**Kick-off: hose-fed facade-washing quadcopter**

Facade-cleaning contractors want to stop hiring lifts for every wash. We will sell them, through cleaning-equipment dealers, a four-rotor drone that sprays a wall with water pumped from the ground. Plan for 300 a year.

**Flying**
- 22 kg with its battery, plus 2.9 kg of hanging hose, so that take-off stays under the 25 kg class limit.
- 45 minutes per battery with that hose, at about 2.8 kW.
- No more than 2.2 m across the blades, either way.

**Washing**
- At least 12 L/min with 100 bar at the inlet. Allow 35 N of recoil.
- The outlet stands at least 0.5 m ahead of the blade tips and sweeps at least 40° in all.
- The pilot works 2 to 3 m from the wall and needs a view of it and its distance.
- If 100 m of full hose hangs on the inlet, it pulls with 110 N. A snatch on the hose's strain strap reaches 330 N.

**Handling**
- The arms stow without tools. With its spray gear off, the aircraft fits a van space 850 mm square and 850 mm high.
- One person changes the battery in two minutes.
- It works in spray and sun, from 0 to 45 °C.

**It must fit**
- Our 14S, 41 Ah, 53 V pack: 180 × 232 × 104 mm, 9 kg, with a guide groove in each side.
- Pressure-washer hose couplings, M22 × 1.5 with a 14 mm plug.
- Quarter-inch quick-change nozzles.

**Cost:** €5,500 to build, without the battery.

We have machining, sheet-metal, printing, paint and assembly shops. Suppliers cover castings, forgings, composites, mouldings, extrusions, springs, rubber, textiles, electronics and plating.

The designer's answer:

**1. What the rotors and the jet ask for**

At 24.9 kg each rotor carries 24.9 × 9.81 / 4 = 61 N. I size the arms for 200 N, my estimate of a rotor's full thrust at 9 N m.

Water at 100 bar leaves at √(2 × 10⁷ / 1000) = 141 m/s. At 0.25 kg/s that is 35 N of recoil. Swung 22.5° aside, it pushes sideways with 13.4 N.

**2. Four 920 mm rotors**

The brief asks for four rotors, so their size is what is left to choose. A stopped motor brings the aircraft down, and this hazard stays open. It must carry a self-firing parachute, its mass still to be added, and fly over fenced-off ground, because low down no parachute opens in time.

- The motors stand on a 1,440 mm diagonal, which leaves about 94 mm between neighbouring blade circles.
- 760 mm propellers would raise hover power by 920/760, or 21 %, and cut the 47 minutes at 24.9 kg to about 38.
- 1,050 mm ones fill the 2.2 m limit. They lengthen the arms and push the lance 130 mm further out.
- Hover needs about 3 N m a rotor by my estimate. The direct-drive motors give 4.5 N m continuously and 9 N m at peak.

**3. Aluminium tubes and plates, for the price**

Carbon is lighter and stiffer for its mass. The build cost decides for 7075-T6, as stock tube and laser-cut sheet. This is my largest trade-off, and the check shows what it costs.

The arms are 40 × 0.8 mm tube. At the weep hole just outside the canopy, 200 N × 546 mm / 855 mm³ = 128 MPa. The hole's edge sees up to three times that, still below the alloy's yield of about 500 MPa. Its fatigue life has still to be worked out from the loads of a flight. A 30 mm tube of that wall would bend more than twice as far.

**4. Arms that fold flat against the body**

Each arm folds 135° about an upright pin 350 mm from the centre. Telescoping arms would need sliding seats, and would have to store their leads as they shorten.

- At full thrust the fold carries 200 × 0.371 = 74 N m. An 8 mm stainless pin takes the shear.
- A hand collar on an M52 × 2 thread runs over a tapered tongue, which draws the arm straight. Ten turns free it.
- Each arm lead has a coil with 80 mm of slack, where the fold takes 66.
- A hook-and-loop strap ties each folded arm to its inner tube. Untied, the arm could swing out and trap a hand as the aircraft is carried. The tubes lie about 125 mm apart there, so the loop takes 2 × 125 + 40π = 376 mm of the strap's 450. In flight the strap is wound round the inner tube, about 60 mm below the path of the blade tips. A loose end could catch a blade, so the pilot checks all four straps before take-off.
- Blades fold on steel sleeves, clamped by M8 screws, between PTFE washers. Wave springs set the friction.

**5. A lance that sweeps, instead of an aircraft that yaws**

The outlet must stand well ahead of the blades, so it needs a lance. The lance puts the outlet 1,578 mm ahead of the centre, 0.61 m beyond the blade tips.

Swinging the whole aircraft would be slow, so a servo swings only the nozzle, through a parallelogram link. The jet's line crosses the swing axis, so recoil puts no torque on the servo.

- Full swing yaws the aircraft with 13.4 N × 1.467 m = 20 N m. I estimate that the rotors can balance 6.5.
- The jet is therefore swept evenly about the centre at 1.5 Hz, and held no more than 7° aside. Even 7° takes 6.3 N m. With full hose that brings two motors to about 4.9 N m, above their continuous 4.5, so a smaller angle or a time limit has to be set before release.
- The sweep peaks at 22.5° × 2π × 1.5 = 212°/s. The servo reaches 400.
- The boom is 25 mm tube, with a 1.5 mm wall behind the fold and 0.8 mm ahead of it. I expect its first side mode near 5.5 Hz, well above the sweep.
- The boom lock resists 13.4 × 816 / 44 = 250 N. Its 1:10 taper locks itself.

**6. Battery and water hang between the legs**

A pack on top would sit under the canopy and its antennas. Below, it slides in from the rear on ramped rails, behind a door with one captive screw.

The 4 mm bay floor hangs on the four legs, and a 4 mm keel stiffens it under the lance and valve. At 3 mm the floor would be close to its fatigue limit by my estimate. The extra millimetre cuts its bending stress to (3/4)² = 56 % and adds about 0.2 kg. A solenoid valve shuts when its power fails.

The strain strap clips to an eye on a lobe of the floor, so a snatch bypasses the inlet. At the lobe's root, 330 × 22 / 139 mm³ = 52 MPa.

**7. Power, leads and sensing**

The pack feeds a heavy-copper board, then four controllers through the arms. Four motors at their peak would draw 4 × 3,500 / 53 = 264 A through a 180 A plug, so the flight controller allows more than 180 A for only 10 s.

The servo lead runs inside the boom. A tilting camera hangs under the nose, and a distance radar below the bay. The compass sits in the nose, away from the heavy leads.

**8. How the pieces are made at 300 a year**

- Frame plates, bay floor and keel: laser-cut 7075, painted.
- Clamps, hubs, hinges and controller cases: milled 6061, anodised. Clamps are slit last, so their bores stay round while they are cut.
- Canopy and bay cover: vacuum-formed ASA with 3° and 2° of draft. Their tools are cheap.
- Bay door and frame, valve box, visor and head cover: printed in PA12, with no tool.
- Blades: moulded in PBT-GF30, 1,200 of each hand. Pairs are trimmed on their own hub.
- Lamp lenses, battery rails and hose liners: moulded.
- Fold collars: ribbed extrusion, turned.
- Tubes: sawn 7075, painted. The arm tubes and skids are also drilled.
- Fold pins, inlet nipple and nozzle pipe: turned.
- Arm surrounds: moulded EPDM. Gasket and door pad: die-cut foam.
- Bought: motors, controllers, servo, valve, hose, coupler, bearings, avionics, antennas, arm straps and the index plunger.

**9. Assembly and service**

1. Fit leg sockets, posts, power board, camera and root clamps to the lower plate.
2. Build each arm with its strap, plug it in, slide it to its shoulder and pinch it.
3. Close the upper plate with its avionics.
4. Fit the legs, bay clamps, tees and skids.
5. Build the bay with valve, hose and radar, and bolt it between the legs.
6. Fit the lance and hang the hose from it, then fit the canopy and visor.
7. Fit the hubs with their matched blades, then the battery and door.

Driver holes in the upper plate let an arm come out with the deck in place. The canopy lifts 230 mm with its antenna leads plugged in.

**10. Check against the brief**

The parachute is missed: the model below doesn't have it. Its size and mass, a place clear of the rotors and the satellite antennas, and its anchorage in the frame have to be worked out. The release waits for that, for the open sums and tests and for the buyer's answers on weight and flight time.

| Target | Verdict |
|---|---|
| 22 kg with battery | Missed: about 24.9 kg estimated, to be weighed |
| 2.9 kg of hose under the class limit | Missed: the aircraft alone takes up the 24.9 kg, so no hose fits, and the parachute will add to it. Carbon tubes and plates of the same sizes would win back only about 1.2 kg. Question to the buyer, for both weights: a class above 25 kg, or a smaller pack and shorter flights? |
| 45 min | Missed with full hose: 41 Ah × 53 V / 2.8 kW = 47 min at 24.9 kg, but about 39 min at 27.8 kg. Neither leaves a reserve, so the flight controller lands it with a fifth of the charge left: 39 × 0.8 = 31 min, and less with the parachute. Will the buyer take that? |
| 2.2 m across the blades | Met: 1.93 m |
| 0.5 m ahead of the tips | Met: 0.60 m at full swing |
| 40° sweep | Met in motion: 45°. A steady jet is limited to 7° aside, or less once the motors' heat is worked out |
| 12 L/min | To be tested: a 1.5 mm orifice passes 15 before losses, and I expect about 13 |
| 35 N of recoil | Not shown: at full swing the rear boom sees 13.4 × 1,377 / 614 mm³ = 30 MPa at the front saddle, but the boom's hinge and bonded sleeves are still to be worked out |
| 110 N on the inlet | Not shown: 76 MPa in the nipple's thread relief with the water's pressure, and about 0.3 kN on the valve's rear screw, but the nipple's tightening comes on top. Its torque has to be set, and the total compared with the brass's yield and fatigue limit |
| 330 N on the strap | To be tested: 52 MPa at the lobe's root |
| 850 mm square, 850 high | Met: about 750 square and 739 high |
| Arms stow without tools | Met: hand collar, folding blades and strap |
| Battery in two minutes | To be timed |
| View and distance of the wall | Fitted; range to be tested in spray |
| Hose, nozzle and battery fits | Met: M22 × 1.5 with a 14 mm socket, a quarter-inch coupler, and 182 × 239 × 107 mm for the pack, with tongues for its grooves |
| Spray, sun, 0 to 45 °C | To be tested |
| €5,500 | Not costed; stock tube, formed covers and printed boxes serve it, but the parachute's price counts against it. Parts and labour have to be priced before release |

Other weak spots:
- The bay floor's fatigue life rests on my estimate, so it needs a vibration test.
- Taking the lance off needs keys for two saddle screws and four hanger screws, and a spanner for the hose nut.

design.py (build123d, millimetres) builds the pieces and their assembly, and ends with product, the parts list, where each made piece names the folder of its shop programs. Its other words: bodies: what moves as one, the first standing still; joins: how the copies of a body hold; joints: a tree, each at 0 in the pose drawn; stops: copies that meet at the end of a range; loops: pins that close a linkage; cables: drawn only; order: each copy with the way it comes from, and how far; show: about six seconds of the product at work; slings: cloth or cord fast to two bodies; yearly: how many are made in a year; spec: the ratings, loads, sizes and flows of such a product; drives: what moves each axis; tools: tool points with their payload; balances: it walks, flies, swims or balances. Part 1 of 5:

FILE: design.py
"""Hose-fed facade-washing quadcopter. The nose and lance point to -y, the port side is +x."""
import functools
import math

from build123d import *


# ---------------------------------------------------------------- sizes
# Centre frame: two plates with the arm roots clamped between them
PLATE_T, LOWER_TOP, FRAME_GAP, ARM_Z = 1.5, 557, 60, 588
LOWER_Z, UPPER_Z, UPPER_TOP = LOWER_TOP - PLATE_T, LOWER_TOP + FRAME_GAP, LOWER_TOP + FRAME_GAP + PLATE_T
ROOT_R, ROOT_SPAN, ROOT_W, ROOT_T, ROOT_WEB, ROOT_BOLT, ROOT_PINCH = 112, 68, 45, 8, 12, 13, 27
ROOT_WAY, ROOT_RECESS = 37, 4  # the bore of the shoulder that a tube stops on; room for the head of the screw that clocks it
STANDOFFS = [(x * i, y * j) for x, y in ((24, 128), (122, 20)) for i in (1, -1) for j in (1, -1)]
POST_BACK, POST_W, GASKET_T = 12, 8, 5  # a canopy post's foot screw stands this far behind the skirt
BOARD, BOARD_HOLE, BOARD_T, BOARD_LIFT = 84, 36, 2, 8
VOLTS, MOTOR_WATTS = 53, 3500
OUTLET_R, OUTLET_PITCH, OUTLET, OUTLET_PIN = 25, 10.9, (20.8, 10.4), 3.8  # XT90 sockets, one on each edge of the board
OUTLET_MOUTH, OUTLET_DEPTH, OUTLET_GRIP = OUTLET_R + 24.5, 10, 12
TERMINAL_FLATS, TERMINAL_H, TERMINAL_TAP, TERMINAL_HOLE = 13, 12, 10, 10.5  # the battery leads are bolted to two M6 terminals, whose spigots carry the peak current into the board
LUG_PALM, LUG_TUBE, LUG_REACH, LUG_WASHER = (12, 2), (7.5, 5.5, 11), 24, (10, 6.4, 0.7)  # ring terminals for 16 mm2: width, thickness; outside, bore, length
BOARD_PADS = {"plus": (-3, 13), "minus": (13, -3), "main regulator": (-18, 27), "servo regulator": (-27, 17), "flight controller": (33, -22), "valve": (-22, -24)}
DAMPER, DAMPER_H, TRAY, TRAY_T = (26, 48), 8, (66, 110), 2
HARNESS_Y, POWER_HOLE, SOCKET_AT = -112, (0, 109), (0, 139)
VENT_AT, VENT_THREAD, DRAIN_D, DRAINS = (133, 48), 12, 3, (56, 157)  # a weep hole in each corner, inside the gasket
# length, width, height, pitch of the two screws
RTK, RADIO, REGULATOR = (54, 34, 12, 44), (62, 40, 16, 50), (52, 24, 13, 42)
RTK_Y, RADIO_X, REGULATOR_X = 100, 92, (-72, -102)
COMPASS, COMPASS_Y = (32, 18, 12, 22), -150  # in the nose, as far from the heavy leads as the canopy allows

# Arms. Along an arm x points outward; the fold and the motor each have their own origin on the tube's axis.
WHEELBASE, DIHEDRAL, ARM_D, TUBE_WALL = 1440, 2, 40, 0.8
ARM_START, FOLD_R, MOTOR_R = 76, 349, WHEELBASE / 2
TUBE_PLAY, TUBE_SCREW_L = 0.1, 4  # every socket and slit clamp is bored this much over its tube; screws that pin a tube end level with its bore
TUBE_PIN_HOLE = 3.2  # for the M3 pin screws, ISO 273 fine
SURROUND, SURROUND_T, SURROUND_CORNER = (57, 52), 8, 13
SURROUND_FLANGE, SURROUND_LIP, SURROUND_SQUEEZE = (66, 29, 31), 3, 0.5  # inside the skirt: width, reach below and above the tube
BUNG_R, BUNG_L, BUNG_PITCH, BUNG_SQUEEZE, TUBE_DRAIN = 172, 9, 6, 0.55, 4  # the bung's outer face, and the weep hole just beyond it
ARM_STRAP, ARM_STRAP_X = (50, 20), 262  # ties the folded arm; wound up on the inner tube beside the fork: diameter, width; where it starts
SUPPLY_LEAD, PHASE_LEAD, SIGNAL_LEAD, BATTERY_CABLE = 5.5, 4.5, 3, 8.5  # over the silicone: 10 AWG, 12 AWG, a screened pair, 16 mm2
ARM_LEADS = ((-30, SUPPLY_LEAD), (-150, SUPPLY_LEAD), (90, SIGNAL_LEAD))  # where each lies round the tube's axis
FOLD_PIN_Y, FOLD_PIN_D, FOLD_PIN_PLAY, FOLD_ANGLE, KNUCKLE_R, KNUCKLE_H = -28, 8, 0.04, 135, 11.5, 35
FOLD_PIN_HEAD, FOLD_PIN_TAP, FOLD_BUSH = (12, 3), 7.5, (10, 9.5, 15)  # the bush: outside, length, flange
FOLD_PIN_KEY, FOLD_PIN_PINCH = (4, 3.5, 5.5), 0.1  # its hexagon socket: flats, depth, drilled depth; the shank is this much shorter than the fork is high
FORK_SLEEVE, FORK_START, FORK_SEAT, FORK_FACE, FORK_H, FORK_GAP = ARM_D + 2 * (TUBE_SCREW_L - TUBE_WALL), -65, -16, 18, 52, 37.2
FORK_RIDGES, FORK_SCREWS, FOLD_BORE = (-65, -47, -33), (-55, -25), ARM_D + TUBE_PLAY
FOLD_PASSAGE, PASSAGE_Y, PASSAGE_CORNER = (28, 29), -3, 8.2  # its hinge side runs out into the round of the lug, which the leads bend over
TONGUE_Y, TONGUE_END, TONGUE_TAPER = 14, 32, (5, 3)  # the fork's tongue lies under the collar, and its taper draws the arm straight
FOLD_THREAD, FOLD_PITCH, FOLD_THREAD_X, COLLAR_TURNS = 52, 2, (41, 58), 10
KNUCKLE_SEAT, KNUCKLE_END, KNUCKLE_SLEEVE, KNUCKLE_SCREW, ORING_X = 36, 79, 47, 65, 73
COLLAR_D, COLLAR_RIBS, COLLAR_RIB, COLLAR_THREAD_X, COLLAR_RIM = 62, 30, 0.9, (40, 56), 3
MOUNT_X, MOUNT_RING, MOUNT_TOP, MOUNT_FLANGE, MOUNT_EAR, MOUNT_FOOT, MOUNT_LEAD_IN = (-48, 44), FORK_SLEEVE, 24, 3.5, 7, -35, 0.4
MOUNT_POCKETS, MOUNT_POCKET, MOUNT_POCKET_Z = (-21.5, 19), (35, 41), 6
MOUNT_CLAMPS, MOUNT_PINS, MOUNT_WINDOWS, MOTOR_SCREW = (-40, -2, 36), (-42, 35.5), (-29, 25), (20, 28)
FOOT_SCREWS, FOOT_Y, FOOT_T = (-30, -14), -4, 5
ESC_X, ESC_W, ESC_TOP, ESC_FLOOR, ESC_LAP = (-174, -68), 48, 41, 22, -84
ESC_WALL, ESC_END_WALL, LID_RECESS, PHASE_NOTCH, PHASE_PITCH, PHASE_TERMINAL = 2, 3, 1, (20, 12), 5.5, (-96, 9)
ESC_LID_SCREWS = [(x, y) for x in (ESC_X[0] + 4, ESC_X[1] - 4) for y in (20.2, -20.2)]
ESC_SCREW, ESC_CABLE_X, ESC_CABLE_D, ESC_PHASE_Z, STRAP_X, STRAP_SCREW = (-78, 10), -156, 16, 34, -168, 27
FINS, FIN_PITCH, FIN_T = 7, 5, 1.8
MOTOR_D, BELL_D, BELL_TOP, MOTOR_TOP, MOTOR_VENTS, MOTOR_BEARINGS = 112, 108, 68, 72, 18, (28, 52)
HUB, HUB_FLOOR, HUB_WEB, HUB_BLOCK, HUB_CAP, HUB_SCREW, BLADE_WASHER, WAVE_GAP = (112, 36), 11, 5, 22, 11, 9, 1.5, 0.8
HUB_PILOT, PILOT_PLAY = 12, 0.02  # the hub is reamed H7, and centres on the end of the motor's shaft
BLADE_Z, BLADE_SWING = MOTOR_TOP + HUB_FLOOR + BLADE_WASHER + 4, 102
ROTOR_POSE = (90, 90, 90, 86)  # the hubs' angles to their arms
LAMP_D, LAMP_H, LAMP_RIBS, LAMP_SPIGOT, LAMP_BOARD, LAMP_BOARD_T = 45, 16, 12, 6, 33, 1.6

# Landing gear. A leg's own z runs up the leg from the skid's axis, its x points outward.
TRACK, SKID_L, SKID_D, SLEEVE_D, SLEEVE_BORE, SLEEVE_L = 624, 496, 18, 40, 17, 148
LEG_D, LEG_Y, SPLAY, LEG_FOOT, SOCKET_SEAT, SOCKET_SCREW = 20, 65, 22.5, 10, 18.5, (14, 8)
TEE_D, TEE_Z, TEE_SCREWS, TEE_SCREW_Y = 24, (-12, 32), (18.5, 27.5), 15.2
LEG_BORE, SKID_BORE, SKID_LEAD_IN, SKID_PIN_HOLE = LEG_D + TUBE_PLAY, SKID_D + 0.25, 0.5, 3.1  # each tee is bonded to the skid, and pinned from below
BAY_CLAMP_RISE, BAY_CLAMP_SCREW = 16, (131, 5.5)  # its centre above the floor; its screws in the floor
SLIT, SHORT_SLIT = 1.6, 2.1  # sawn right through; milled part of the way

# Lance. The head has its origin where the swing axis meets the boom's axis.
BOOM_Z, BOOM_D, BOOM_END, SADDLES = 348, 25, -10, (-84, -16)
REAR_BOOM_WALL, BOOM_BORE = 1.5, BOOM_D + TUBE_PLAY  # the rear tube takes most of the lance's bending
SADDLE_SCREW, SADDLE_CLAMP, SADDLE_WAY = 12, 17, 26
BOOM_HINGE_Y, BOOM_PIN_X, BOOM_FLANGE, BOOM_SLEEVE, BOOM_FOLD = -651, 23, 11, 44, 150
BOOM_BAND, BOOM_BAND_EAR, BOOM_BAND_SCREW = (31, 8), 23, 19.5  # round each sleeve's mouth: diameter, width; its ears and their screw lie on the port side, clear of the hose
BOOM_SIDE, BOOM_TAB, BOOM_SIGHT = (-21, 15), -28, (3.2, 26)  # the flanges' sides; the lock's tab; a hole on top of each sleeve, for the epoxy
LOCK_PIN, LOCK_TAPER, LOCK_DEPTH, LOCK_TRAVEL, LOCK_THREAD = 6, 1 / 10, 5, 6, 10  # a sprung index pin; its taper locks itself, so the jet's 250 N cannot push it back
LOCK_BUSH, LOCK_BUSH_Y, LOCK_DRAW = (8, 6), -5.5, 0.1  # the pin lies this far behind its bush, and so wedges the faces shut
HANGERS, HANGER_L, HANGER_SCREW, HANGER_BORE, HANGER_WALL = (-298, -1059), 22, (5.5, -15.8), 14, 1.6
LINER_BORE, LINER_FLANGE, LINER_FLARE = 11.2, (17, 3), (20, 20)  # its flanges: diameter, width; its mouths: radius, angle
HOSE_Z, HOSE_D, HOSE_BORE = 322, 10, 5
HOSE_BOW, HOSE_BOW_ANGLE, HOSE_BOW_Y, HOSE_BEND = 110, 210, (-24, -136, -248), 80  # slack for the swinging nozzle, and for the hose to shorten under pressure
HEAD_Y, PIPE_DROP, SWING, CRANK, LINK, LINK_Z = -1467, 49, 22.5, 23, 44.4, -14
HEAD_PLATE, HEAD_BOSS, HEAD_CLAMP, HEAD_SEAT, HEAD_CLAMPS = (-5, 4), 13.5, (75, 100), 78, (85, 95)
HEAD_SLIT_TOP = HEAD_PLATE[0] - 0.5  # the clamp's slit runs on through the sleeve's end wall, up to here, so that its jaws can close
SERVO_CASE, SERVO_SCREWS, HEAD_COVER_SCREWS, HEAD_W = (17, 53, 16), (13, 57), (22, 54), 33
HEAD_ROOF = [(-14, 25), (56, 48), (74.8, 25)]
POST_Y, POST_SCREWS, POST_CLAMPS, PIPE_Y = (-23, -16), (-2.5, -9.5), (-22, -16), (-35, 78)
NOZZLE_TIP = -111

# Valve box
BOX_Y, BOX_W, BOX_BOTTOM, BOX_SCREWS = (18, 112), 44, (262, 246), [(x, y) for x in (16, -16) for y in (25, 105)]
BOX_FLUTE, BOX_BEVEL = 3, 5
VALVE_Y, VALVE_TOP, VALVE_SCREWS, G14, G14_PITCH = (38, 78), 340, (46, 70), 13.157, 1.337  # ports G 1/4, ISO 228
VALVE_BLOCK_T, VALVE_BLOCK_END, VALVE_BLOCK_SCREWS = 12, 90, (58, 84)
G14_STUD, PORT_SEAL, PORT_SEAL_T = 12, (13.74, 16.2, 20.57), 2.03  # stud ends and bonded seals to ISO 1179
INLET_NECK, INLET_HEX, INLET_FLATS, INLET_L = 34, 8, 25, 58
THREAD_RELIEF = (11, 2.5)  # under each stud's collar; the seal's centring lip lies in it
HOSE_EYE, EYE_LOBE = (-40, 170), (26, 9, 11)  # the supply hose's strain strap hangs from a lobe of the floor, behind the radar and beside the inlet
EYE_SCREW_HEAD, EYE_SCREW_SINK, EYE_SCREW_L = 13.44, 11.4, 12
RADAR, RADAR_BACK, RADAR_Z, RADAR_EAR, BRACKET_T, BRACKET_SCREW, RADAR_LEAD_Y = (66, 21, 42), 115, 165, 40, 2, (10, 93), 104

# Nose
VISOR_W, VISOR_FRONT, VISOR_Z, VISOR_SCREWS = (98, 92), -257, (553, 570), (-197, -245)
CLINCH_HOLE = 4.2  # for the visor's M3 press nuts
CAMERA_Y, CAMERA_Z, CAMERA_SCREW = -222, 500, 24
DISC_D, DISC_MOUNT_H, DISC_TAP, STUB_D, STUB_H = 150, 12, 16, 25, 53
ROOF_RING, ROOF_GROOVE = (17, 1.5), (2, 1.15)  # the O-rings under both antennas: bore, cord; their grooves: width, depth
DISC_SPIGOT, DISC_WASHER, DISC_CUSHION = 14, (24, 2), (2, 0.4)  # a rubber washer under the roof: thickness, squeeze

# Canopy: an eight-sided skirt with a scallop in each flank, under a stepped roof. Heights count from its lower edge.
CANOPY_Z, CANOPY_WALL, CANOPY_DRAFT = 558, 1.7, 3
NOSE, FLANK, ARM_FACE = 168, 160, 232  # the arm faces lie on |x| + |y| = ARM_FACE
SCALLOP_X, SCALLOP_Y, SCALLOP_END = 143, 28, 48
CANOPY_CORNER, CANOPY_EDGE, CREASE = 14, 6, 4
# y, then (x, height) of: crown, spine's edge, spine's foot, deck's edge, deck's foot, side facet
ROOF = [(-180, (30, 105), (66, 103), (74, 102), (82, 101), (90, 98), (190, 56)),
        (-130, (30, 117), (74, 109), (82, 106), (88, 104), (95, 98), (190, 59)),
        (-80, (30, 125), (74, 116), (83, 108), (92, 106), (99, 99), (190, 62)),
        (-30, (25, 128), (60, 123), (69, 114), (95, 110), (103, 99), (190, 64)),
        (20, (18, 127), (43, 125), (52, 117), (97, 112), (106, 100), (190, 66)),
        (70, (16, 123), (38, 122), (47, 115), (101, 109), (109, 101), (190, 68)),
        (125, (16, 118), (37, 117), (46, 111), (104, 103), (113, 99), (190, 68)),
        (180, (16, 113), (37, 111), (47, 106), (107, 97), (117, 94), (190, 66))]
CANOPY_ROWS = [0.1, 0.6, 1.6, 3, 5, 8, 12, 18, 26, 36, 47, 58, 68, 76, 82, 87, 91, 95, 99, 103, 107, 111, 115, 119, 123, 127, 131, 135, 139, 143, 148, 154, 163]  # from each end
STUB_Y, STUB_PAD, DISC_Y, DISC_PAD = -141, 109, 134, 113  # sunk flats for the two satellite antennas
PAD, DISC_GUTTER = 30, 30  # the rear flat runs on over the roof's edge, so that it drains
SKIRT_SCREW_H, NOSE_SCREW_X, FLANK_SCREW_Y = 35, 40, 60
ROD_ANTENNA_H, ROD_ANTENNA_SIDE = 11, 50
NOTCH_PLAY = 0.3  # round each surround; the arm openings run down to the edge, so that the canopy goes on and lifts off

# Blade rows: radius, chord ahead of and behind the pitch axis, pitch angle, thickness
PROP_D, BLADE_PIVOT, BLADE_EYE, BLADE_ROOT = 920, 40.5, 35, 8
BLADE_SLEEVE, BLADE_HOLE, SLEEVE_SINK = (12, 8.1, 15), 12.2, 1.5  # the screw clamps a sleeve, sunk into hub and cap
BLADE = [(50, 14, 14, 0, 5.7), (62, 14, 14, 1, 5.7), (77, 16, 17, 8, 5.7), (98, 23, 28, 17, 6), (126, 27, 36, 20, 6.2), (160, 27, 39, 20, 6.2),
         (210, 24, 35, 18, 6), (270, 20, 29, 16, 5.2), (330, 17, 23, 14, 4.4), (390, 14, 18, 13, 3.5), (432, 11, 13, 12, 2.7), (PROP_D / 2, 8, 9, 11, 2)]
TRIM_POCKET, TRIM_AHEAD, TRIM_FLOOR = (26, 12), 8, 0.5  # under the widest chord, for up to 1 g of balancing putty
BLADE_CORE = (10.6, 14.4, 4.5)  # a groove in each face of the eye: its radii, and the web between
BLADE_LAND = 0.8  # blunt edges

# Battery bay. Heights count from the top of its floor.
FLOOR_Z, FLOOR_T, KEEL_T, WING = 389, 4, 4, (143, 80)
FRONT_WING, WING_BLEND = (130, 100), 40  # against the lance's moment the front wings reach further ahead, at root and tip, and the rear ones blend into the floor's edge
BAY_X, BAY_FRONT, BAY_END, BAY_BACK, BAY_H, BAY_WALL, BAY_DRAFT, BAY_FLANGE = 102, -141, 112, 148, 123, 1.5, 2, 8
BAY_CHANNELS, BAY_CHANNEL, BAY_CORNER = (-60, 0, 60), (12, 8, 3), 9  # upright channels in the sides, and one in the front: half widths, depth
BAY_SLOTS, BAY_SLOT_Z, BAY_SLOT = (-93, -27, 27, 93), 93, (28, 6.5)
BAY_SCREWS = [(0, BAY_FRONT - 2.5), *[(side * x, y) for side in (1, -1) for x, y in ((BAY_X - 1, BAY_FRONT + 1), (BAY_X + 2.5, 0), (BAY_X + 4.5, 102))]]
FRAME_X, FRAME_H, FRAME_WALL, BAY_POST, BAY_POST_SCREWS = 104, 130, 2.5, (96.5, 139.5), (26, 96)
FRAME_SLEEVE, FRAME_SLEEVE_HOLE = (6, 4.3, FRAME_WALL), 6.2  # the frame's screws clamp steel sleeves, so that the nylon cannot creep from under them
DOOR_PIN, DOOR_HINGES, DOOR_T, DOOR_ANGLE, LATCH_Z = (97, 153), (28, 96), 3, 110, 61
DOOR_RIBS, DOOR_RIB_X, DOOR_RIB_H = (33, 61, 84), 83, 9
BATTERY, BATTERY_FRONT, BATTERY_GROOVE, BATTERY_PLAY = (180, 232, 104), -91, (8, 18, 4), 1  # a guide groove in each side: from, to, depth
RAIL_H, RAIL_X, RAIL_SCREWS = 8, 83, (-50, 25, 100)
FERRULE, DOOR_TURNS = (9, 5, 6.4), 11  # of the door's captive screw: outside, height, shank
STOP_SCREW = (17, -107)

# ---------------------------------------------------------------- shared features
BASE = (Align.CENTER, Align.CENTER, Align.MIN)
SIDES = (1, -1)
PITCH = {2: 0.4, 2.5: 0.45, 3: 0.5, 4: 0.7, 5: 0.8, 6: 1, 8: 1.25, 10: 1.5}
TAP_DRILL = {2: 1.6, 2.5: 2.05, 3: 2.5, 4: 3.3, 5: 4.2, 6: 5, 8: 6.8, 10: 8.5}
CLEAR = {2: 2.4, 2.5: 2.9, 3: 3.4, 4: 4.5, 5: 5.5, 6: 6.6, 8: 9}
UP, DOWN, PORT, STARBOARD, AFT, FORE = (0, 0, 1), (0, 0, -1), (1, 0, 0), (-1, 0, 0), (0, 1, 0), (0, -1, 0)


def sin(degrees):
    return math.sin(math.radians(degrees))


def cos(degrees):
    return math.cos(math.radians(degrees))


def tan(degrees):
    return math.tan(math.radians(degrees))


def corners(x, y):
    """The four mirror images of a point."""
    return [(x, y), (x, -y), (-x, -y), (-x, y)]


def polar(radius, degrees):
    return (radius * cos(degrees), radius * sin(degrees))


def rod(d, length, at=(0, 0, 0), way=UP):
    """A cylinder that starts at a point and runs one way."""
    return Solid.make_cylinder(d / 2, length, Plane(at, z_dir=way))


def slab(x0, x1, y0, y1, z0, z1):
    """A block between two values of each coordinate."""
    return Solid.make_box(abs(x1 - x0), abs(y1 - y0), abs(z1 - z0), Plane((min(x0, x1), min(y0, y1), min(z0, z1))))


def tapped(d, depth, at, way):
    """A blind tapped hole, with the drill's run-out below the thread."""
    return rod(d, depth, at, way).fuse(rod(TAP_DRILL[d], depth + 3 * PITCH[d], at, way))


def lead_in(d, at, way, size=0.5):
    """The chamfer at the mouth of a bore."""
    return Solid.make_cone(d / 2 + size, d / 2, size, Plane(at, z_dir=way))


def bore(d, length, at, way, size=0.5):
    """A bore with a lead-in at its mouth."""
    return [rod(d, length, at, way), lead_in(d, at, way, size)]


def turned(profile, axis=Axis.Z):
    """A body of revolution from (radius, position) points."""
    points = [(r, 0, h) if axis == Axis.Z else (h, r, 0) if axis == Axis.X else (r, h, 0) for r, h in profile]
    return Solid.revolve(Face(Wire.make_polygon(points)), 360, axis)


def inset(points, by, closed=True):
    """A polygon with every side moved to its left."""
    moved = []
    for k, point in enumerate(points):
        here = Vector(point)
        ways = [(here - Vector(points[k - 1])).normalized()] if closed or k else []
        ways += [(Vector(points[(k + 1) % len(points)]) - here).normalized()] if closed or k + 1 < len(points) else []
        mean = (ways[0] + ways[-1]).normalized()
        shift = Vector(-mean.Y, mean.X) * (by / mean.dot(ways[0]))
        moved.append((here.X + shift.X, here.Y + shift.Y))
    return moved


def outline(points, radius=0, hollow_radius=None, radii=None):
    """The face of an anticlockwise polygon with its outer and its hollow corners rounded. radii: corners that have a radius of their own."""
    face = Face(Wire.make_polygon(points))
    for k, point in enumerate(points):
        here = Vector(point)
        convex = (here - Vector(points[k - 1])).cross(Vector(points[(k + 1) % len(points)]) - here).Z > 0
        size = radii[point] if radii and point in radii else radius if convex or hollow_radius is None else hollow_radius
        if size:
            face = face.fillet_2d(size, [face.vertices().sort_by_distance(here)[0]])
    return face


def both_sides(half):
    """A symmetric outline from its +x half, which runs toward +y."""
    return [*half, *[(-x, y) for x, y in reversed(half)]]


def eased(face, radius):
    """The face with the hollow corners of its rim rounded, as a cutter leaves them."""
    face = face.face()
    plane = Plane(face)
    around = [plane.x_dir * x + plane.y_dir * y for x, y in (polar(0.05, 10 * k + 5) for k in range(36))]
    hollow = [v for v in face.outer_wire().vertices() if sum(face.is_inside(Vector(v) + step) for step in around) > 19]
    return face.fillet_2d(radius, hollow)


def split_screw(d, at, way, near, far):
    """A clamp screw's hole across a slit: clearance in the near jaw, thread through the far one."""
    return [rod(CLEAR[d], near, at, -Vector(way)), rod(d, far, at, way)]


def short_slit(start, end, out):
    """A slit from a bore's axis outward, round at its closed end."""
    run = Vector(end) - Vector(start)
    return Plane(start, x_dir=run, z_dir=out) * slab(0, run.length, -SHORT_SLIT / 2, SHORT_SLIT / 2, 0, 25).fuse(rod(SHORT_SLIT, 25, (run.length, 0, 0)))


def seat(at, way=UP):
    """The place of a fastener whose head looks this way."""
    return Location(Plane(at, z_dir=way))


def within(frames, places):
    """Every place in every frame."""
    return [frame * place for frame in frames for place in places]


# ---------------------------------------------------------------- canopy
CANOPY_PLAN = both_sides([(ARM_FACE - NOSE, -NOSE), (FLANK, FLANK - ARM_FACE), (FLANK, -SCALLOP_END), (SCALLOP_X, -SCALLOP_Y),
                          (SCALLOP_X, SCALLOP_Y), (FLANK, SCALLOP_END), (FLANK, ARM_FACE - FLANK), (ARM_FACE - NOSE, NOSE)])


def along(points, x):
    """The height of a polyline at x."""
    (x0, z0), (x1, z1) = next(((a, b) for a, b in zip(points, points[1:]) if x <= b[0]), points[-2:])
    return z0 + (z1 - z0) * (x - x0) / (x1 - x0)


def roof_line(y):
    """Half of the roof's cross section at y, blended between the rows."""
    blend = lambda k, i: sum(along([(row[0], row[k][i]) for row in ROOF], y + step) for step in range(-24, 25, 4)) / 13
    return [(blend(k, 0), blend(k, 1)) for k in range(1, len(ROOF[0]))]


def canopy_section(y, plan, by):
    """Skirt, rounded shoulder and creased roof at y. All of it narrows with height, which gives the draft."""
    width = lambda at: (Face(plan) & Edge.make_line((0, at), (2 * FLANK, at))).length
    wide, edge, to_end = width(y), CANOPY_EDGE - by, NOSE - by - abs(y)
    shoulder = edge * min(math.hypot(1, (wide - width(y - math.copysign(0.05, y))) / 0.05), math.sqrt(2))
    drop = edge - math.sqrt(edge**2 - max(edge - to_end, 0) ** 2)
    half = roof_line(y)
    roof = inset([*reversed(half), (-half[0][0], half[0][1])], by, closed=False)[::-1]
    xs = [roof[1][0] / 3, roof[1][0], (roof[1][0] + roof[2][0]) / 2] + [x + step for x, _ in roof[2:-1] for step in (-CREASE / 2, CREASE / 2)]
    xs = [min(x, wide - shoulder - 2 * (len(xs) + 1 - k)) for k, x in enumerate(xs)] + [wide - shoulder - 2, wide - shoulder, wide]
    poles = [(x, along(roof, x) - drop) for x in xs]
    top = poles[-1][1]
    poles += [(wide, top - edge), (wide, top - edge - 2), (wide, -10)]
    poles = [*reversed(poles), *[(-x, z) for x, z in poles]]
    poles = [Vector(x * (narrow := 1 - z * tan(CANOPY_DRAFT) / NOSE), y * narrow, z) for x, z in poles]
    knots = [0, 0, 0, *range(len(poles) - 2), *[len(poles) - 3] * 3]
    return Wire([Edge.make_bspline(poles, knots, 3), Edge.make_line(poles[-1], poles[0])])


@functools.cache
def canopy_body(by):
    """The canopy as a solid, with all faces moved inward by so much. It runs on 10 below the skirt's edge."""
    plan = outline(inset(CANOPY_PLAN, by), CANOPY_CORNER - by, CANOPY_CORNER + by).outer_wire()
    rows = [NOSE - step - by * (1 - step / NOSE) for step in CANOPY_ROWS]
    with BuildPart() as body:
        add(Solid.make_loft([canopy_section(y, plan, by) for y in [*[-y for y in rows], *reversed(rows)]]))
        for y, height, gutter in ((STUB_Y, STUB_PAD, 0), (DISC_Y, DISC_PAD, DISC_GUTTER)):
            with BuildSketch(Plane.XY.offset(height - by)):
                with Locations((0, y + gutter / 2)):
                    RectangleRounded(PAD + by, PAD + gutter + by, 3 + by / 2)
            extrude(amount=16, taper=-37, mode=Mode.SUBTRACT)
    return body.part


def skirt_point(reach, side, height, heading):
    """Where the skirt stands at a height, on the face that looks toward heading, and the way into it."""
    narrow, lean = 1 - height * tan(CANOPY_DRAFT) / NOSE, math.atan(reach * tan(CANOPY_DRAFT) / NOSE)
    return Vector(reach * narrow, side, height).rotate(Axis.Z, heading), Vector(-math.cos(lean), 0, -math.sin(lean)).rotate(Axis.Z, heading)


ARM_HEADINGS = (-45, 45, 135, 225)
SKIRT_SCREWS = [(reach, side * way, heading) for reach, side, headings in ((NOSE - CANOPY_ROWS[0], NOSE_SCREW_X, (-90, 90)), (FLANK, FLANK_SCREW_Y, (0, 180))) for heading in headings for way in SIDES]
ROD_ANTENNAS = [skirt_point(ARM_FACE / math.sqrt(2), ROD_ANTENNA_SIDE * way, ROD_ANTENNA_H, heading) for heading, way in zip(ARM_HEADINGS, (1, -1, 1, -1))]
DISC_LEAD = (27, DISC_Y + 8)  # sealed into the roof with silicone
# mouth, way in, diameter
CANOPY_HOLES = [*[(*skirt_point(reach, side, SKIRT_SCREW_H, heading), CLEAR[3]) for reach, side, heading in SKIRT_SCREWS], *[(at, way, 6.5) for at, way in ROD_ANTENNAS],
                (Vector(0, STUB_Y, STUB_PAD), Vector(DOWN), 8.2), (Vector(0, DISC_Y, DISC_PAD), Vector(DOWN), DISC_SPIGOT + 0.25), (Vector(*DISC_LEAD, DISC_PAD + 3), Vector(DOWN), 5)]

# On the inside of the skirt, where an arm's axis passes it; z looks outward and y up the skirt.
SURROUND_H = ARM_Z + (ARM_FACE / math.sqrt(2) - CANOPY_WALL - ROOT_R) * tan(DIHEDRAL) - CANOPY_Z
SURROUND_SEATS = [Plane(at, x_dir=way.cross(Vector(UP)), z_dir=-way) for at, way in (skirt_point(ARM_FACE / math.sqrt(2) - CANOPY_WALL, 0, SURROUND_H, heading) for heading in ARM_HEADINGS)]
NOTCH_W, NOTCH_TOP, NOTCH_CORNER = SURROUND[0] + 2 * NOTCH_PLAY, SURROUND[1] / 2 + NOTCH_PLAY, SURROUND_CORNER + NOTCH_PLAY


def make_canopy():
    with BuildPart() as canopy:
        add(canopy_body(0))
        add(canopy_body(CANOPY_WALL), mode=Mode.SUBTRACT)
        split(bisect_by=Plane.XY, keep=Keep.TOP)
        with BuildSketch(*SURROUND_SEATS):
            with Locations((0, NOTCH_TOP - SURROUND[1])):
                RectangleRounded(NOTCH_W, 2 * SURROUND[1], NOTCH_CORNER)
        extrude(amount=2 * CANOPY_WALL, both=True, mode=Mode.SUBTRACT)
        add([rod(d, 9, at - way * 3, way) for at, way, d in CANOPY_HOLES], mode=Mode.SUBTRACT)
    return canopy.part


# ---------------------------------------------------------------- blades
def blade_section(row, hand):
    """A flat-bottomed aerofoil, its mass well forward against flutter. The blade runs along +x from its pivot; hand 1 leads with +y and turns anticlockwise."""
    radius, ahead, behind, pitch, thick = row
    flat = radius < 2 * BLADE_PIVOT
    point = lambda share, rise: Vector(radius - BLADE_PIVOT, hand * (y := ahead - share * (ahead + behind)), y * tan(pitch) + rise)
    shares, fullness = (0, 0.06, 0.18, 0.35, 0.6, 0.82, 1), (0, 0.78, 0.98, 1, 1, 0.9, 0) if flat else (0, 0.62, 0.96, 0.97, 0.62, 0.26, 0)
    faces = [[point(share, way * (BLADE_LAND / 2 + full * part * (thick - BLADE_LAND))) for share, full in zip(shares, fullness)] for way, part in zip(SIDES, (0.5, 0.5) if flat else (0.8, 0.2))]
    upper, lower = (Edge.make_spline(points, parameters=[share**0.75 for share in shares]) for points in faces)
    return Wire([upper, Edge.make_line(faces[0][-1], faces[1][-1]), lower, Edge.make_line(faces[1][0], faces[0][0])])


def trim_pocket(hand):
    """The core that forms it: drafted along z, its end parallel to the chord."""
    (inner, _, _, pitch, _), (outer, *_) = BLADE[4:6]
    with BuildPart() as core:
        with BuildSketch(Plane.XY.offset(-BLADE_ROOT)):
            with Locations(((inner + outer) / 2 - BLADE_PIVOT, hand * TRIM_AHEAD)):
                RectangleRounded(*TRIM_POCKET, 4)
        extrude(amount=2 * BLADE_ROOT, taper=3)
        split(bisect_by=Plane((0, 0, TRIM_FLOOR), z_dir=(0, -hand * sin(pitch), cos(pitch))), keep=Keep.BOTTOM)
        fillet(core.faces().sort_by(Axis.Z)[-1].edges(), 0.8)
    return core.part


def blade(hand):
    """Blades are weighed for their moment, paired, and trimmed on their hub to 10 g mm (grade G6.3); a pair is kept and replaced together."""
    with BuildPart() as part:
        add(Solid.make_loft([blade_section(row, hand) for row in BLADE]))
        eye, half, land = BLADE_EYE / 2, BLADE_ROOT / 2, BLADE_LAND / 2
        add(turned([(BLADE_HOLE / 2, -half), (eye - 0.5, -half), (eye, -land), (eye, land), (eye - 0.5, half), (BLADE_HOLE / 2, half)]))
        inside, outside, web = BLADE_CORE
        groove = turned([(inside, half), (inside + 0.3, web / 2), (outside - 0.3, web / 2), (outside, half)])  # cores out the eye under the washers
        add([groove, groove.mirror(Plane.XY), trim_pocket(hand)], mode=Mode.SUBTRACT)
    return part.part


def make_blade_cw():
    return blade(-1)


def make_blade_ccw():
    return blade(1)


# ---------------------------------------------------------------- centre frame
ROOT_PINCHES = [Vector(ROOT_R + i * ROOT_SPAN / 2, ROOT_PINCH).rotate(Axis.Z, heading) for heading in ARM_HEADINGS for i in SIDES]
ROOT_BOLTS = [Vector(ROOT_R + i * ROOT_SPAN / 2, j * ROOT_BOLT).rotate(Axis.Z, heading) for heading in ARM_HEADINGS for i in SIDES for j in SIDES]
ROOT_PINS = [polar(ROOT_R + ROOT_SPAN / 2, heading) for heading in ARM_HEADINGS]
LEG_L = (LOWER_Z - SLEEVE_D / 2) / cos(SPLAY)
LEG_TOP_X = TRACK / 2 - LEG_L * sin(SPLAY)
SOCKET_SCREWS = [(x + i, y + j) for x, y in corners(LEG_TOP_X, LEG_Y) for i, j in corners(*SOCKET_SCREW)]
POST_FACE = CANOPY_Z + SKIRT_SCREW_H - CANOPY_WALL * tan(CANOPY_DRAFT) - LOWER_TOP
POSTS = [Rot(0, 0, heading) * Pos(skirt_point(reach, 0, SKIRT_SCREW_H, 0)[0].X - CANOPY_WALL - POST_BACK, side, LOWER_TOP) for reach, side, heading in SKIRT_SCREWS]
BOARD_SCREWS = [polar(BOARD_HOLE * math.sqrt(2), 90 * k) for k in range(4)]
COMPASS_SCREWS = [(side * COMPASS[3] / 2, COMPASS_Y) for side in SIDES]
BATTERY_SOCKET_SCREWS = [(SOCKET_AT[0] + side * 21, SOCKET_AT[1]) for side in SIDES]
CAMERA_SCREWS = [(x, CAMERA_Y + y) for x, y in corners(CAMERA_SCREW, CAMERA_SCREW)]
RTKS = [Pos(0, side * RTK_Y, UPPER_TOP) for side in (-1, 1)]
RADIOS = [Pos(RADIO_X, 0, UPPER_TOP) * Rot(0, 0, 90)]
REGULATORS = [Pos(x, 0, UPPER_TOP) * Rot(0, 0, 90) for x in REGULATOR_X]
MODULE_SCREWS = [(place * Pos(side * size[3] / 2, 0)).position for places, size in ((RTKS, RTK), (RADIOS, RADIO), (REGULATORS, REGULATOR)) for place in places for side in SIDES]
GROMMET_HOLE, POWER_GROMMET = 16, 22  # packed with sealing putty once the leads are through


def holes(d, points):
    """Round holes in the sketch at hand."""
    return [Face(Wire.make_circle(d / 2)).moved(Pos(tuple(point)[0], tuple(point)[1])) for point in points]


def make_lower_plate():
    """Carries the legs below, the arm roots above, and the camera on a tongue under the visor."""
    with BuildPart() as plate:
        with BuildSketch():
            add(outline(inset(CANOPY_PLAN, 2.5), CANOPY_CORNER))
            add(outline(both_sides([(36, VISOR_FRONT + 5), (42, -NOSE + 8)]), 6))
            add(holes(CLEAR[4], ROOT_BOLTS + SOCKET_SCREWS), mode=Mode.SUBTRACT)
            add(holes(CLEAR[3], STANDOFFS + BOARD_SCREWS + COMPASS_SCREWS + BATTERY_SOCKET_SCREWS + CAMERA_SCREWS + [post.position for post in POSTS]), mode=Mode.SUBTRACT)
            add(holes(CLINCH_HOLE, [(0, y) for y in VISOR_SCREWS]), mode=Mode.SUBTRACT)
            add(holes(GROMMET_HOLE, [(0, HARNESS_Y)]) + holes(POWER_GROMMET, [POWER_HOLE]), mode=Mode.SUBTRACT)
            add(holes(DRAIN_D, corners(*DRAINS)) + holes(VENT_THREAD + 0.2, [VENT_AT]), mode=Mode.SUBTRACT)
        extrude(amount=PLATE_T)
    return plate.part


def make_upper_plate():
    with BuildPart() as plate:
        with BuildSketch():
            add(outline(both_sides([(32, -136), (90, -130), (130, -90), (130, 90), (90, 130), (32, 136)]), 8))
            RectangleRounded(84, 72, 12, mode=Mode.SUBTRACT)  # access to the power board's plugs
            with Locations((0, -68), (0, 68)):
                SlotOverall(40, 16, mode=Mode.SUBTRACT)
            with PolarLocations(ROOT_R, 4, 45):
                RectangleRounded(50, 40, 8, mode=Mode.SUBTRACT)
            with Locations((0, -RTK_Y), (0, RTK_Y)):
                RectangleRounded(32, 26, 6, mode=Mode.SUBTRACT)
            with Locations((RADIO_X, 0), (sum(REGULATOR_X) / 2, 0)):
                RectangleRounded(56, 30, 6, mode=Mode.SUBTRACT)
            add(holes(CLEAR[4], ROOT_BOLTS) + holes(CLEAR[3], STANDOFFS + MODULE_SCREWS + corners(*DAMPER)), mode=Mode.SUBTRACT)
            add(holes(7, ROOT_PINCHES + BOARD_SCREWS) + holes(8, ROOT_PINS), mode=Mode.SUBTRACT)  # for a driver: an arm or the board comes out with the deck on
        extrude(amount=PLATE_T)
    return plate.part


def make_root_clamp():
    """Two slit rings between the plates, joined by side webs that carry the arm's moment. Its bore rises with the arm and ends in a shoulder"""
    inner, end, side, reach = (ROOT_SPAN - ROOT_T) / 2, (ROOT_SPAN + ROOT_T) / 2, ROOT_W / 2, ROOT_PINCH + 4
    low, top, foot, shoulder = LOWER_TOP - ARM_Z, UPPER_Z - ARM_Z, ROOT_BOLT + 5, 17
    with BuildPart() as clamp:
        with BuildSketch(Plane.XY.offset(-ROOT_WEB)):
            add(outline([(-end, -side), (end, -side), (end, reach), (inner, reach), (inner, side), (-inner, side), (-inner, reach), (-end, reach)], 0, 6.2))
        extrude(amount=2 * ROOT_WEB)
        for x in (-end, inner):
            with BuildSketch(Plane.YZ.offset(x)):
                Polygon(*both_sides([(6.5, low + ROOT_RECESS), (6.5, low), (foot, low), (foot, -shoulder), (side, -shoulder), (side, shoulder), (foot, shoulder), (foot, top), (6.5, top), (6.5, top - ROOT_RECESS)]), align=None)
            extrude(amount=ROOT_T)
        stop = (ARM_START - ROOT_R, 0, 0)
        add([Rot(0, -DIHEDRAL, 0) * cut for cut in (rod(FOLD_BORE, 2 * ROOT_SPAN, stop, PORT), rod(ROOT_WAY, ROOT_T, stop, STARBOARD), lead_in(FOLD_BORE, (end + 0.8, 0, 0), STARBOARD, 1.8))], mode=Mode.SUBTRACT)
        add([slab(-end, end, 0, reach, -SLIT / 2, SLIT / 2), rod(4, top, (ROOT_SPAN / 2, 0, 0))], mode=Mode.SUBTRACT)
        add([hole for way in SIDES for hole in split_screw(4, (way * ROOT_SPAN / 2, ROOT_PINCH, 0), DOWN, ROOT_WEB, ROOT_WEB)], mode=Mode.SUBTRACT)
        add([tapped(4, 7.6, (x, y, z), (0, 0, -z)) for x, y in corners(ROOT_SPAN / 2, ROOT_BOLT) for z in (low, top)], mode=Mode.SUBTRACT)
    return clamp.part


def make_canopy_post():
    """Leans over the gasket to the skirt, and takes one canopy screw."""
    lean = tan(CANOPY_DRAFT)
    with BuildPart() as post:
        with BuildSketch(Plane.XZ):
            add(outline([(-4, 0), (4, 0), (4, 20), (POST_BACK + 6 * lean, POST_FACE - 6), (POST_BACK - 5 * lean, POST_FACE + 5), (1, POST_FACE + 5), (-4, 24)], 0, 6))
        extrude(amount=POST_W / 2, both=True)
        way = Vector(-cos(CANOPY_DRAFT), 0, -sin(CANOPY_DRAFT))
        add([tapped(3, 8, (0, 0, 0), UP), tapped(3, 7.5, Vector(POST_BACK, 0, POST_FACE), way)], mode=Mode.SUBTRACT)
    return post.part


GASKET_EDGES = (0.4, 5.2)  # in from the canopy's outline


def make_canopy_gasket():
    """A foam ring on the lower plate, pressed by the inside of the skirt"""
    with BuildPart() as gasket:
        with BuildSketch():
            for by, mode in zip(GASKET_EDGES, (Mode.ADD, Mode.SUBTRACT)):
                add(outline(inset(CANOPY_PLAN, by), CANOPY_CORNER - by, CANOPY_CORNER + by), mode=mode)
        extrude(amount=GASKET_T)
    return gasket.part


def make_avionics_tray():
    with BuildPart() as tray:
        with BuildSketch():
            RectangleRounded(*TRAY, 7)
            add(holes(CLEAR[3], corners(*DAMPER)), mode=Mode.SUBTRACT)
            with Locations((0, -46), (0, 46)):
                SlotOverall(30, 8, mode=Mode.SUBTRACT)
        extrude(amount=TRAY_T)
    return tray.part

def make_power_board():
    with BuildPart() as board:
        with BuildSketch():
            RectangleRounded(BOARD, BOARD, 4)
            add(holes(3.2, corners(BOARD_HOLE, BOARD_HOLE)) + holes(TERMINAL_HOLE, [BOARD_PADS["plus"], BOARD_PADS["minus"]]), mode=Mode.SUBTRACT)
            add(holes(OUTLET_PIN, corners(OUTLET_R, OUTLET_PITCH / 2) + corners(OUTLET_PITCH / 2, OUTLET_R)), mode=Mode.SUBTRACT)
        extrude(amount=BOARD_T)
    return board.part


def make_arm_surround():
    """A rubber collar, stretched on the tube. Its boss fills the canopy's opening, and its flange seals on the skirt and on the gasket; the skirt's inside lies on z = 0."""
    (wide, high), (flange, below, above) = SURROUND, SURROUND_FLANGE
    with BuildPart() as surround:
        with BuildSketch(Plane.XY.offset(SURROUND_SQUEEZE)):
            RectangleRounded(wide, high, SURROUND_CORNER)
        extrude(amount=SURROUND_T, taper=3)
        fillet(surround.edges().group_by(Axis.Z)[-1], 2.5)
        with BuildSketch(Plane.XY.offset(SURROUND_SQUEEZE + SURROUND_T)):
            RectangleRounded(wide - 10, high - 9, SURROUND_CORNER - 3)
        extrude(amount=-4, taper=10, mode=Mode.SUBTRACT)
        with BuildSketch(Plane.XY.offset(SURROUND_SQUEEZE)) as lip:
            Polygon(*both_sides([(flange / 2, -below), (flange / 2, above)]), align=None)
            fillet(lip.vertices().group_by(Axis.Y)[-1], SURROUND_CORNER + 4)
        extrude(amount=-SURROUND_LIP)
        add(rod(ARM_D - 1.2, SURROUND_T + SURROUND_LIP, (0, 0, SURROUND_SQUEEZE - SURROUND_LIP)), mode=Mode.SUBTRACT)
    return surround.part


def make_visor():
    """Its origin is at the nose of the canopy, on top of the lower plate."""
    back, front, (low, top) = -0.4, VISOR_FRONT + NOSE, (z - LOWER_TOP for z in VISOR_Z)
    plan = both_sides([(VISOR_W[1] / 2, front), (VISOR_W[0] / 2, back)])
    with BuildPart() as visor:
        with BuildSketch(Plane.XY.offset(low)) as rim:
            add(outline(plan))
            fillet(rim.vertices().group_by(Axis.Y)[0], 9)
        extrude(amount=top - low)
        fillet(visor.edges().group_by(Axis.Z)[-1].sort_by(Axis.Y)[:-1], 3.5)
        with BuildSketch(Plane.XY.offset(low)):
            add(outline(inset(plan, 2), 7))
        extrude(amount=top - low - 2.5, mode=Mode.SUBTRACT)
        add(slab(-44, 44, -9, 0, low, 0.2), mode=Mode.SUBTRACT)  # over the plate's tongue
        with BuildSketch(Plane.XY.offset(top)):
            for side in SIDES:
                with Locations(*[(side * 31, y) for y in (-26, -45, -64)]):
                    SlotOverall(30, 6, rotation=side * 38)
        extrude(amount=-1.2, taper=35, mode=Mode.SUBTRACT)
        add([rod(8, top - 2, (0, y + NOSE, 0)) for y in VISOR_SCREWS])
        add([hole for y in VISOR_SCREWS for hole in (rod(CLEAR[3], top, (0, y + NOSE, 0)), rod(6.2, 1, (0, y + NOSE, top - 1)))], mode=Mode.SUBTRACT)
    return visor.part


DISC_SPIGOT_L = CANOPY_WALL + DISC_CUSHION[0] - DISC_CUSHION[1]


def ring_groove(z):
    """For a roof O-ring, from this height up."""
    inside, (wide, deep) = ROOF_RING[0] / 2, ROOF_GROOVE
    return turned([(inside, z), (inside + wide, z), (inside + wide, z + deep), (inside, z + deep)])


def make_antenna_mount():
    """The block under the disc antenna, with an O-ring in each face and a sealed set screw that locks the centre bolt. Its spigot takes the bolt's force past the roof."""
    with BuildPart() as mount:
        with BuildSketch():
            RectangleRounded(24, 24, 2)
        extrude(amount=DISC_MOUNT_H)
        add(rod(DISC_SPIGOT, DISC_SPIGOT_L, way=DOWN))
        add([ring_groove(0), ring_groove(DISC_MOUNT_H - ROOF_GROOVE[1])], mode=Mode.SUBTRACT)
        add([rod(CLEAR[8], DISC_MOUNT_H + DISC_SPIGOT_L, (0, 0, -DISC_SPIGOT_L)), rod(4, 12, (0, 0, DISC_MOUNT_H / 2), PORT)], mode=Mode.SUBTRACT)
    return mount.part


# ---------------------------------------------------------------- arms
def tube(d, wall, length):
    return rod(d, length, way=PORT).cut(rod(d - 2 * wall, length, way=PORT))


INNER_TUBE_L = FOLD_R + FORK_SEAT - ARM_START
OUTER_TUBE_START = FOLD_R + KNUCKLE_SEAT
OUTER_TUBE_L = MOTOR_R + MOUNT_X[1] - OUTER_TUBE_START
# along the tube, the side it is drilled from, diameter
ROOT_PIN_X = round(ROOT_R + ROOT_SPAN / 2 / cos(DIHEDRAL) + (ARM_D - TUBE_WALL) / 2 * tan(DIHEDRAL) - ARM_START, 1)
INNER_TUBE_HOLES = [*[(FOLD_R + x - ARM_START, way, TUBE_PIN_HOLE) for x in FORK_SCREWS for way in (UP, DOWN)], (ROOT_PIN_X, UP, 4.1), (BUNG_R + TUBE_DRAIN / 2 - ARM_START, DOWN, TUBE_DRAIN)]
OUTER_TUBE_HOLES = [*[(KNUCKLE_SCREW - KNUCKLE_SEAT, way, 4.1) for way in (UP, DOWN)], (MOTOR_R + ESC_CABLE_X - OUTER_TUBE_START, UP, ESC_CABLE_D),
                    *[(MOTOR_R + x - OUTER_TUBE_START, way, TUBE_PIN_HOLE) for x in MOUNT_PINS for way in (AFT, FORE)]]


def drilled_tube(length, drilled):
    with BuildPart() as part:
        add(tube(ARM_D, TUBE_WALL, length))
        add([rod(d, ARM_D, (x, 0, 0), way) for x, way, d in drilled], mode=Mode.SUBTRACT)
    return part.part


def make_inner_tube():
    return drilled_tube(INNER_TUBE_L, INNER_TUBE_HOLES)


def make_outer_tube():
    return drilled_tube(OUTER_TUBE_L, OUTER_TUBE_HOLES)


FORK_LUG, FORK_BLOCK, FORK_WIDE, FORK_REACH = -19, -5, 27, KNUCKLE_R + 0.5
FORK_SIDE = FOLD_PIN_Y - FORK_REACH
FORK_LEDGE, FORK_WALL, FORK_CHEEK = 4, 3, 3.5  # what is left where the fork is hollowed
FORK_PROFILE = [point for x in FORK_RIDGES for point in ((FORK_SLEEVE / 2, x), (FORK_SLEEVE / 2 + 1, x), (FORK_SLEEVE / 2 + 1, x + 2), (FORK_SLEEVE / 2, x + 2))][1:]


def make_fold_fork():
    """The fixed half of an arm fold: ridged tube socket, fork, and the tongue that the collar grips."""
    half = FORK_H / 2
    with BuildPart() as fork:
        add(turned([(0, FORK_START), *FORK_PROFILE, (FORK_SLEEVE / 2, FORK_LUG), (0, FORK_LUG)], Axis.X))
        with BuildSketch(Plane.YZ.offset(FORK_LUG)):
            Polygon((FORK_SIDE, -half), (-2, -half), polar(FORK_SLEEVE / 2 + 1, -78), polar(FORK_SLEEVE / 2 + 1, 78), (-2, half), (FORK_SIDE, half), align=None)
            Circle(FORK_SLEEVE / 2 + 1)
        extrude(amount=FORK_BLOCK - FORK_LUG)
        with BuildSketch(Plane.YZ.offset(FORK_BLOCK)):
            Polygon((FORK_SIDE, -half), (FORK_WIDE - 6, -half), (FORK_WIDE, 6 - half), (FORK_WIDE, half - 6), (FORK_WIDE - 6, half), (FORK_SIDE, half), align=None)
        extrude(amount=FORK_FACE - FORK_BLOCK)
        fillet(fork.edges().filter_by(Axis.Z).group_by(Axis.X)[-1].sort_by(Axis.Y)[0], 8)
        tongue = (FOLD_THREAD - 0.05) / 2
        add(turned([(0, FORK_FACE), (tongue, FORK_FACE), (tongue, TONGUE_END - TONGUE_TAPER[0]), (tongue - TONGUE_TAPER[1], TONGUE_END), (0, TONGUE_END)], Axis.X) & slab(0, 40, TONGUE_Y + 0.1, 30, -30, 30))
        for floor, wall in ((0, TONGUE_Y + 0.1), (-FORK_REACH, -13.5)):  # room for the knuckle
            with BuildSketch(Plane.YZ.offset(floor)):
                with Locations((wall - 35, 0)):
                    RectangleRounded(70, FORK_GAP, 5.2)
            extrude(amount=FORK_FACE - floor, mode=Mode.SUBTRACT)
        with BuildSketch(Plane.YZ):
            RectangleRounded(2 * (TONGUE_Y + 0.1), FORK_H - 2 * FORK_CHEEK, 5.2)
        extrude(amount=FORK_FACE, mode=Mode.SUBTRACT)
        with BuildSketch(Plane.XZ.offset(FORK_WALL - FORK_WIDE)):
            with Locations(((FORK_FACE - FORK_WALL + 2) / 2, 0)):
                RectangleRounded(FORK_FACE - FORK_WALL - 2, FORK_GAP - 5, 6.2)
        extrude(amount=TONGUE_Y, mode=Mode.SUBTRACT)
        with BuildSketch(Plane.YZ):
            with Locations((PASSAGE_Y - FOLD_PASSAGE[0] / 4, 0)):
                RectangleRounded(1.5 * FOLD_PASSAGE[0], FOLD_PASSAGE[1], PASSAGE_CORNER)
        extrude(amount=-FORK_LEDGE, mode=Mode.SUBTRACT)
        add([*bore(FOLD_BORE, FORK_SEAT - FORK_START, (FORK_START, 0, 0), PORT), rod(ROOT_WAY, -FORK_START - FORK_LEDGE, (FORK_START, 0, 0), PORT)], mode=Mode.SUBTRACT)
        add(rod(FOLD_PIN_D, FORK_H, (0, FOLD_PIN_Y, -half)), mode=Mode.SUBTRACT)
        add([rod(3, 2 * half, (x, 0, -half)) for x in FORK_SCREWS], mode=Mode.SUBTRACT)
    return fork.part


KNUCKLE_FACE, KNUCKLE_NECK, LUG_END = FORK_FACE + 0.5, 22, FORK_FACE - 0.3
KNUCKLE_PROFILE = [(FOLD_THREAD / 2, KNUCKLE_FACE), (FOLD_THREAD / 2, KNUCKLE_FACE + 3), (KNUCKLE_NECK, KNUCKLE_FACE + 3), (KNUCKLE_NECK, FOLD_THREAD_X[0]), (FOLD_THREAD / 2, FOLD_THREAD_X[0]),
                   (FOLD_THREAD / 2, FOLD_THREAD_X[1] - 1.5), (24.5, FOLD_THREAD_X[1]), (KNUCKLE_SLEEVE / 2, FOLD_THREAD_X[1]), (KNUCKLE_SLEEVE / 2, ORING_X - 1.25), (22, ORING_X - 1.25),
                   (22, ORING_X + 1.25), (KNUCKLE_SLEEVE / 2, ORING_X + 1.25), (KNUCKLE_SLEEVE / 2, KNUCKLE_END - 0.5), (KNUCKLE_SLEEVE / 2 - 0.5, KNUCKLE_END)]


def make_fold_knuckle():
    """The swinging half: it butts on the fork's floor when open and on the fork's wall when folded."""
    with BuildPart() as knuckle:
        add(turned([(0, KNUCKLE_FACE), *KNUCKLE_PROFILE, (0, KNUCKLE_END)], Axis.X))
        add(slab(0, TONGUE_END + 1, TONGUE_Y, 30, -30, 30), mode=Mode.SUBTRACT)  # the flat for the tongue
        with BuildSketch(Plane.XY.offset(-KNUCKLE_H / 2)) as lug:
            Polygon((0, FOLD_PIN_Y), (KNUCKLE_FACE, FOLD_PIN_Y), (KNUCKLE_FACE, TONGUE_Y), (0, TONGUE_Y), align=None)
            with Locations((0, FOLD_PIN_Y)):
                Circle(KNUCKLE_R)
            fillet(lug.vertices().sort_by_distance((KNUCKLE_R, FOLD_PIN_Y))[0], 5.2)
        extrude(amount=KNUCKLE_H)
        add([Solid.extrude(Plane.YZ * outline([(TONGUE_Y, side * (KNUCKLE_H / 2 - 4)), (TONGUE_Y, side * KNUCKLE_H / 2), (TONGUE_Y - 4, side * KNUCKLE_H / 2)]), (KNUCKLE_FACE, 0, 0)) for side in SIDES], mode=Mode.SUBTRACT)
        add(turned([(FOLD_THREAD / 2, LUG_END), (FOLD_THREAD, LUG_END), (FOLD_THREAD, KNUCKLE_FACE), (FOLD_THREAD / 2, KNUCKLE_FACE)], Axis.X), mode=Mode.SUBTRACT)  # clears the collar
        with BuildSketch(Plane.YZ.offset(KNUCKLE_SEAT)):
            with Locations((PASSAGE_Y, 0)):
                RectangleRounded(*FOLD_PASSAGE, PASSAGE_CORNER)
        extrude(amount=-KNUCKLE_SEAT - KNUCKLE_R, mode=Mode.SUBTRACT)  # the leads shift toward the pin as the arm folds
        add([rod(FOLD_BORE, KNUCKLE_END - KNUCKLE_SEAT, (KNUCKLE_SEAT, 0, 0), PORT), lead_in(FOLD_BORE, (KNUCKLE_END, 0, 0), STARBOARD)], mode=Mode.SUBTRACT)
        add([rod(FOLD_BUSH[0], KNUCKLE_H, (0, FOLD_PIN_Y, -KNUCKLE_H / 2)), rod(4, FOLD_THREAD, (KNUCKLE_SCREW, 0, -FOLD_THREAD / 2))], mode=Mode.SUBTRACT)
    return knuckle.part


COLLAR_LIP, COLLAR_LAND, COLLAR_RELIEF = ORING_X - 3, FOLD_THREAD / 2 + 0.05, 28.6
COLLAR_RELIEFS = ((TONGUE_END - TONGUE_TAPER[0] + 1, COLLAR_THREAD_X[0] - 1), (COLLAR_THREAD_X[1], COLLAR_LIP))
COLLAR_SECTION = [polar(COLLAR_D / 2 - depth, 360 / COLLAR_RIBS * (k + share)) for k in range(COLLAR_RIBS) for share, depth in ((0, 0), (0.5, 0), (0.6, COLLAR_RIB), (0.9, COLLAR_RIB))]
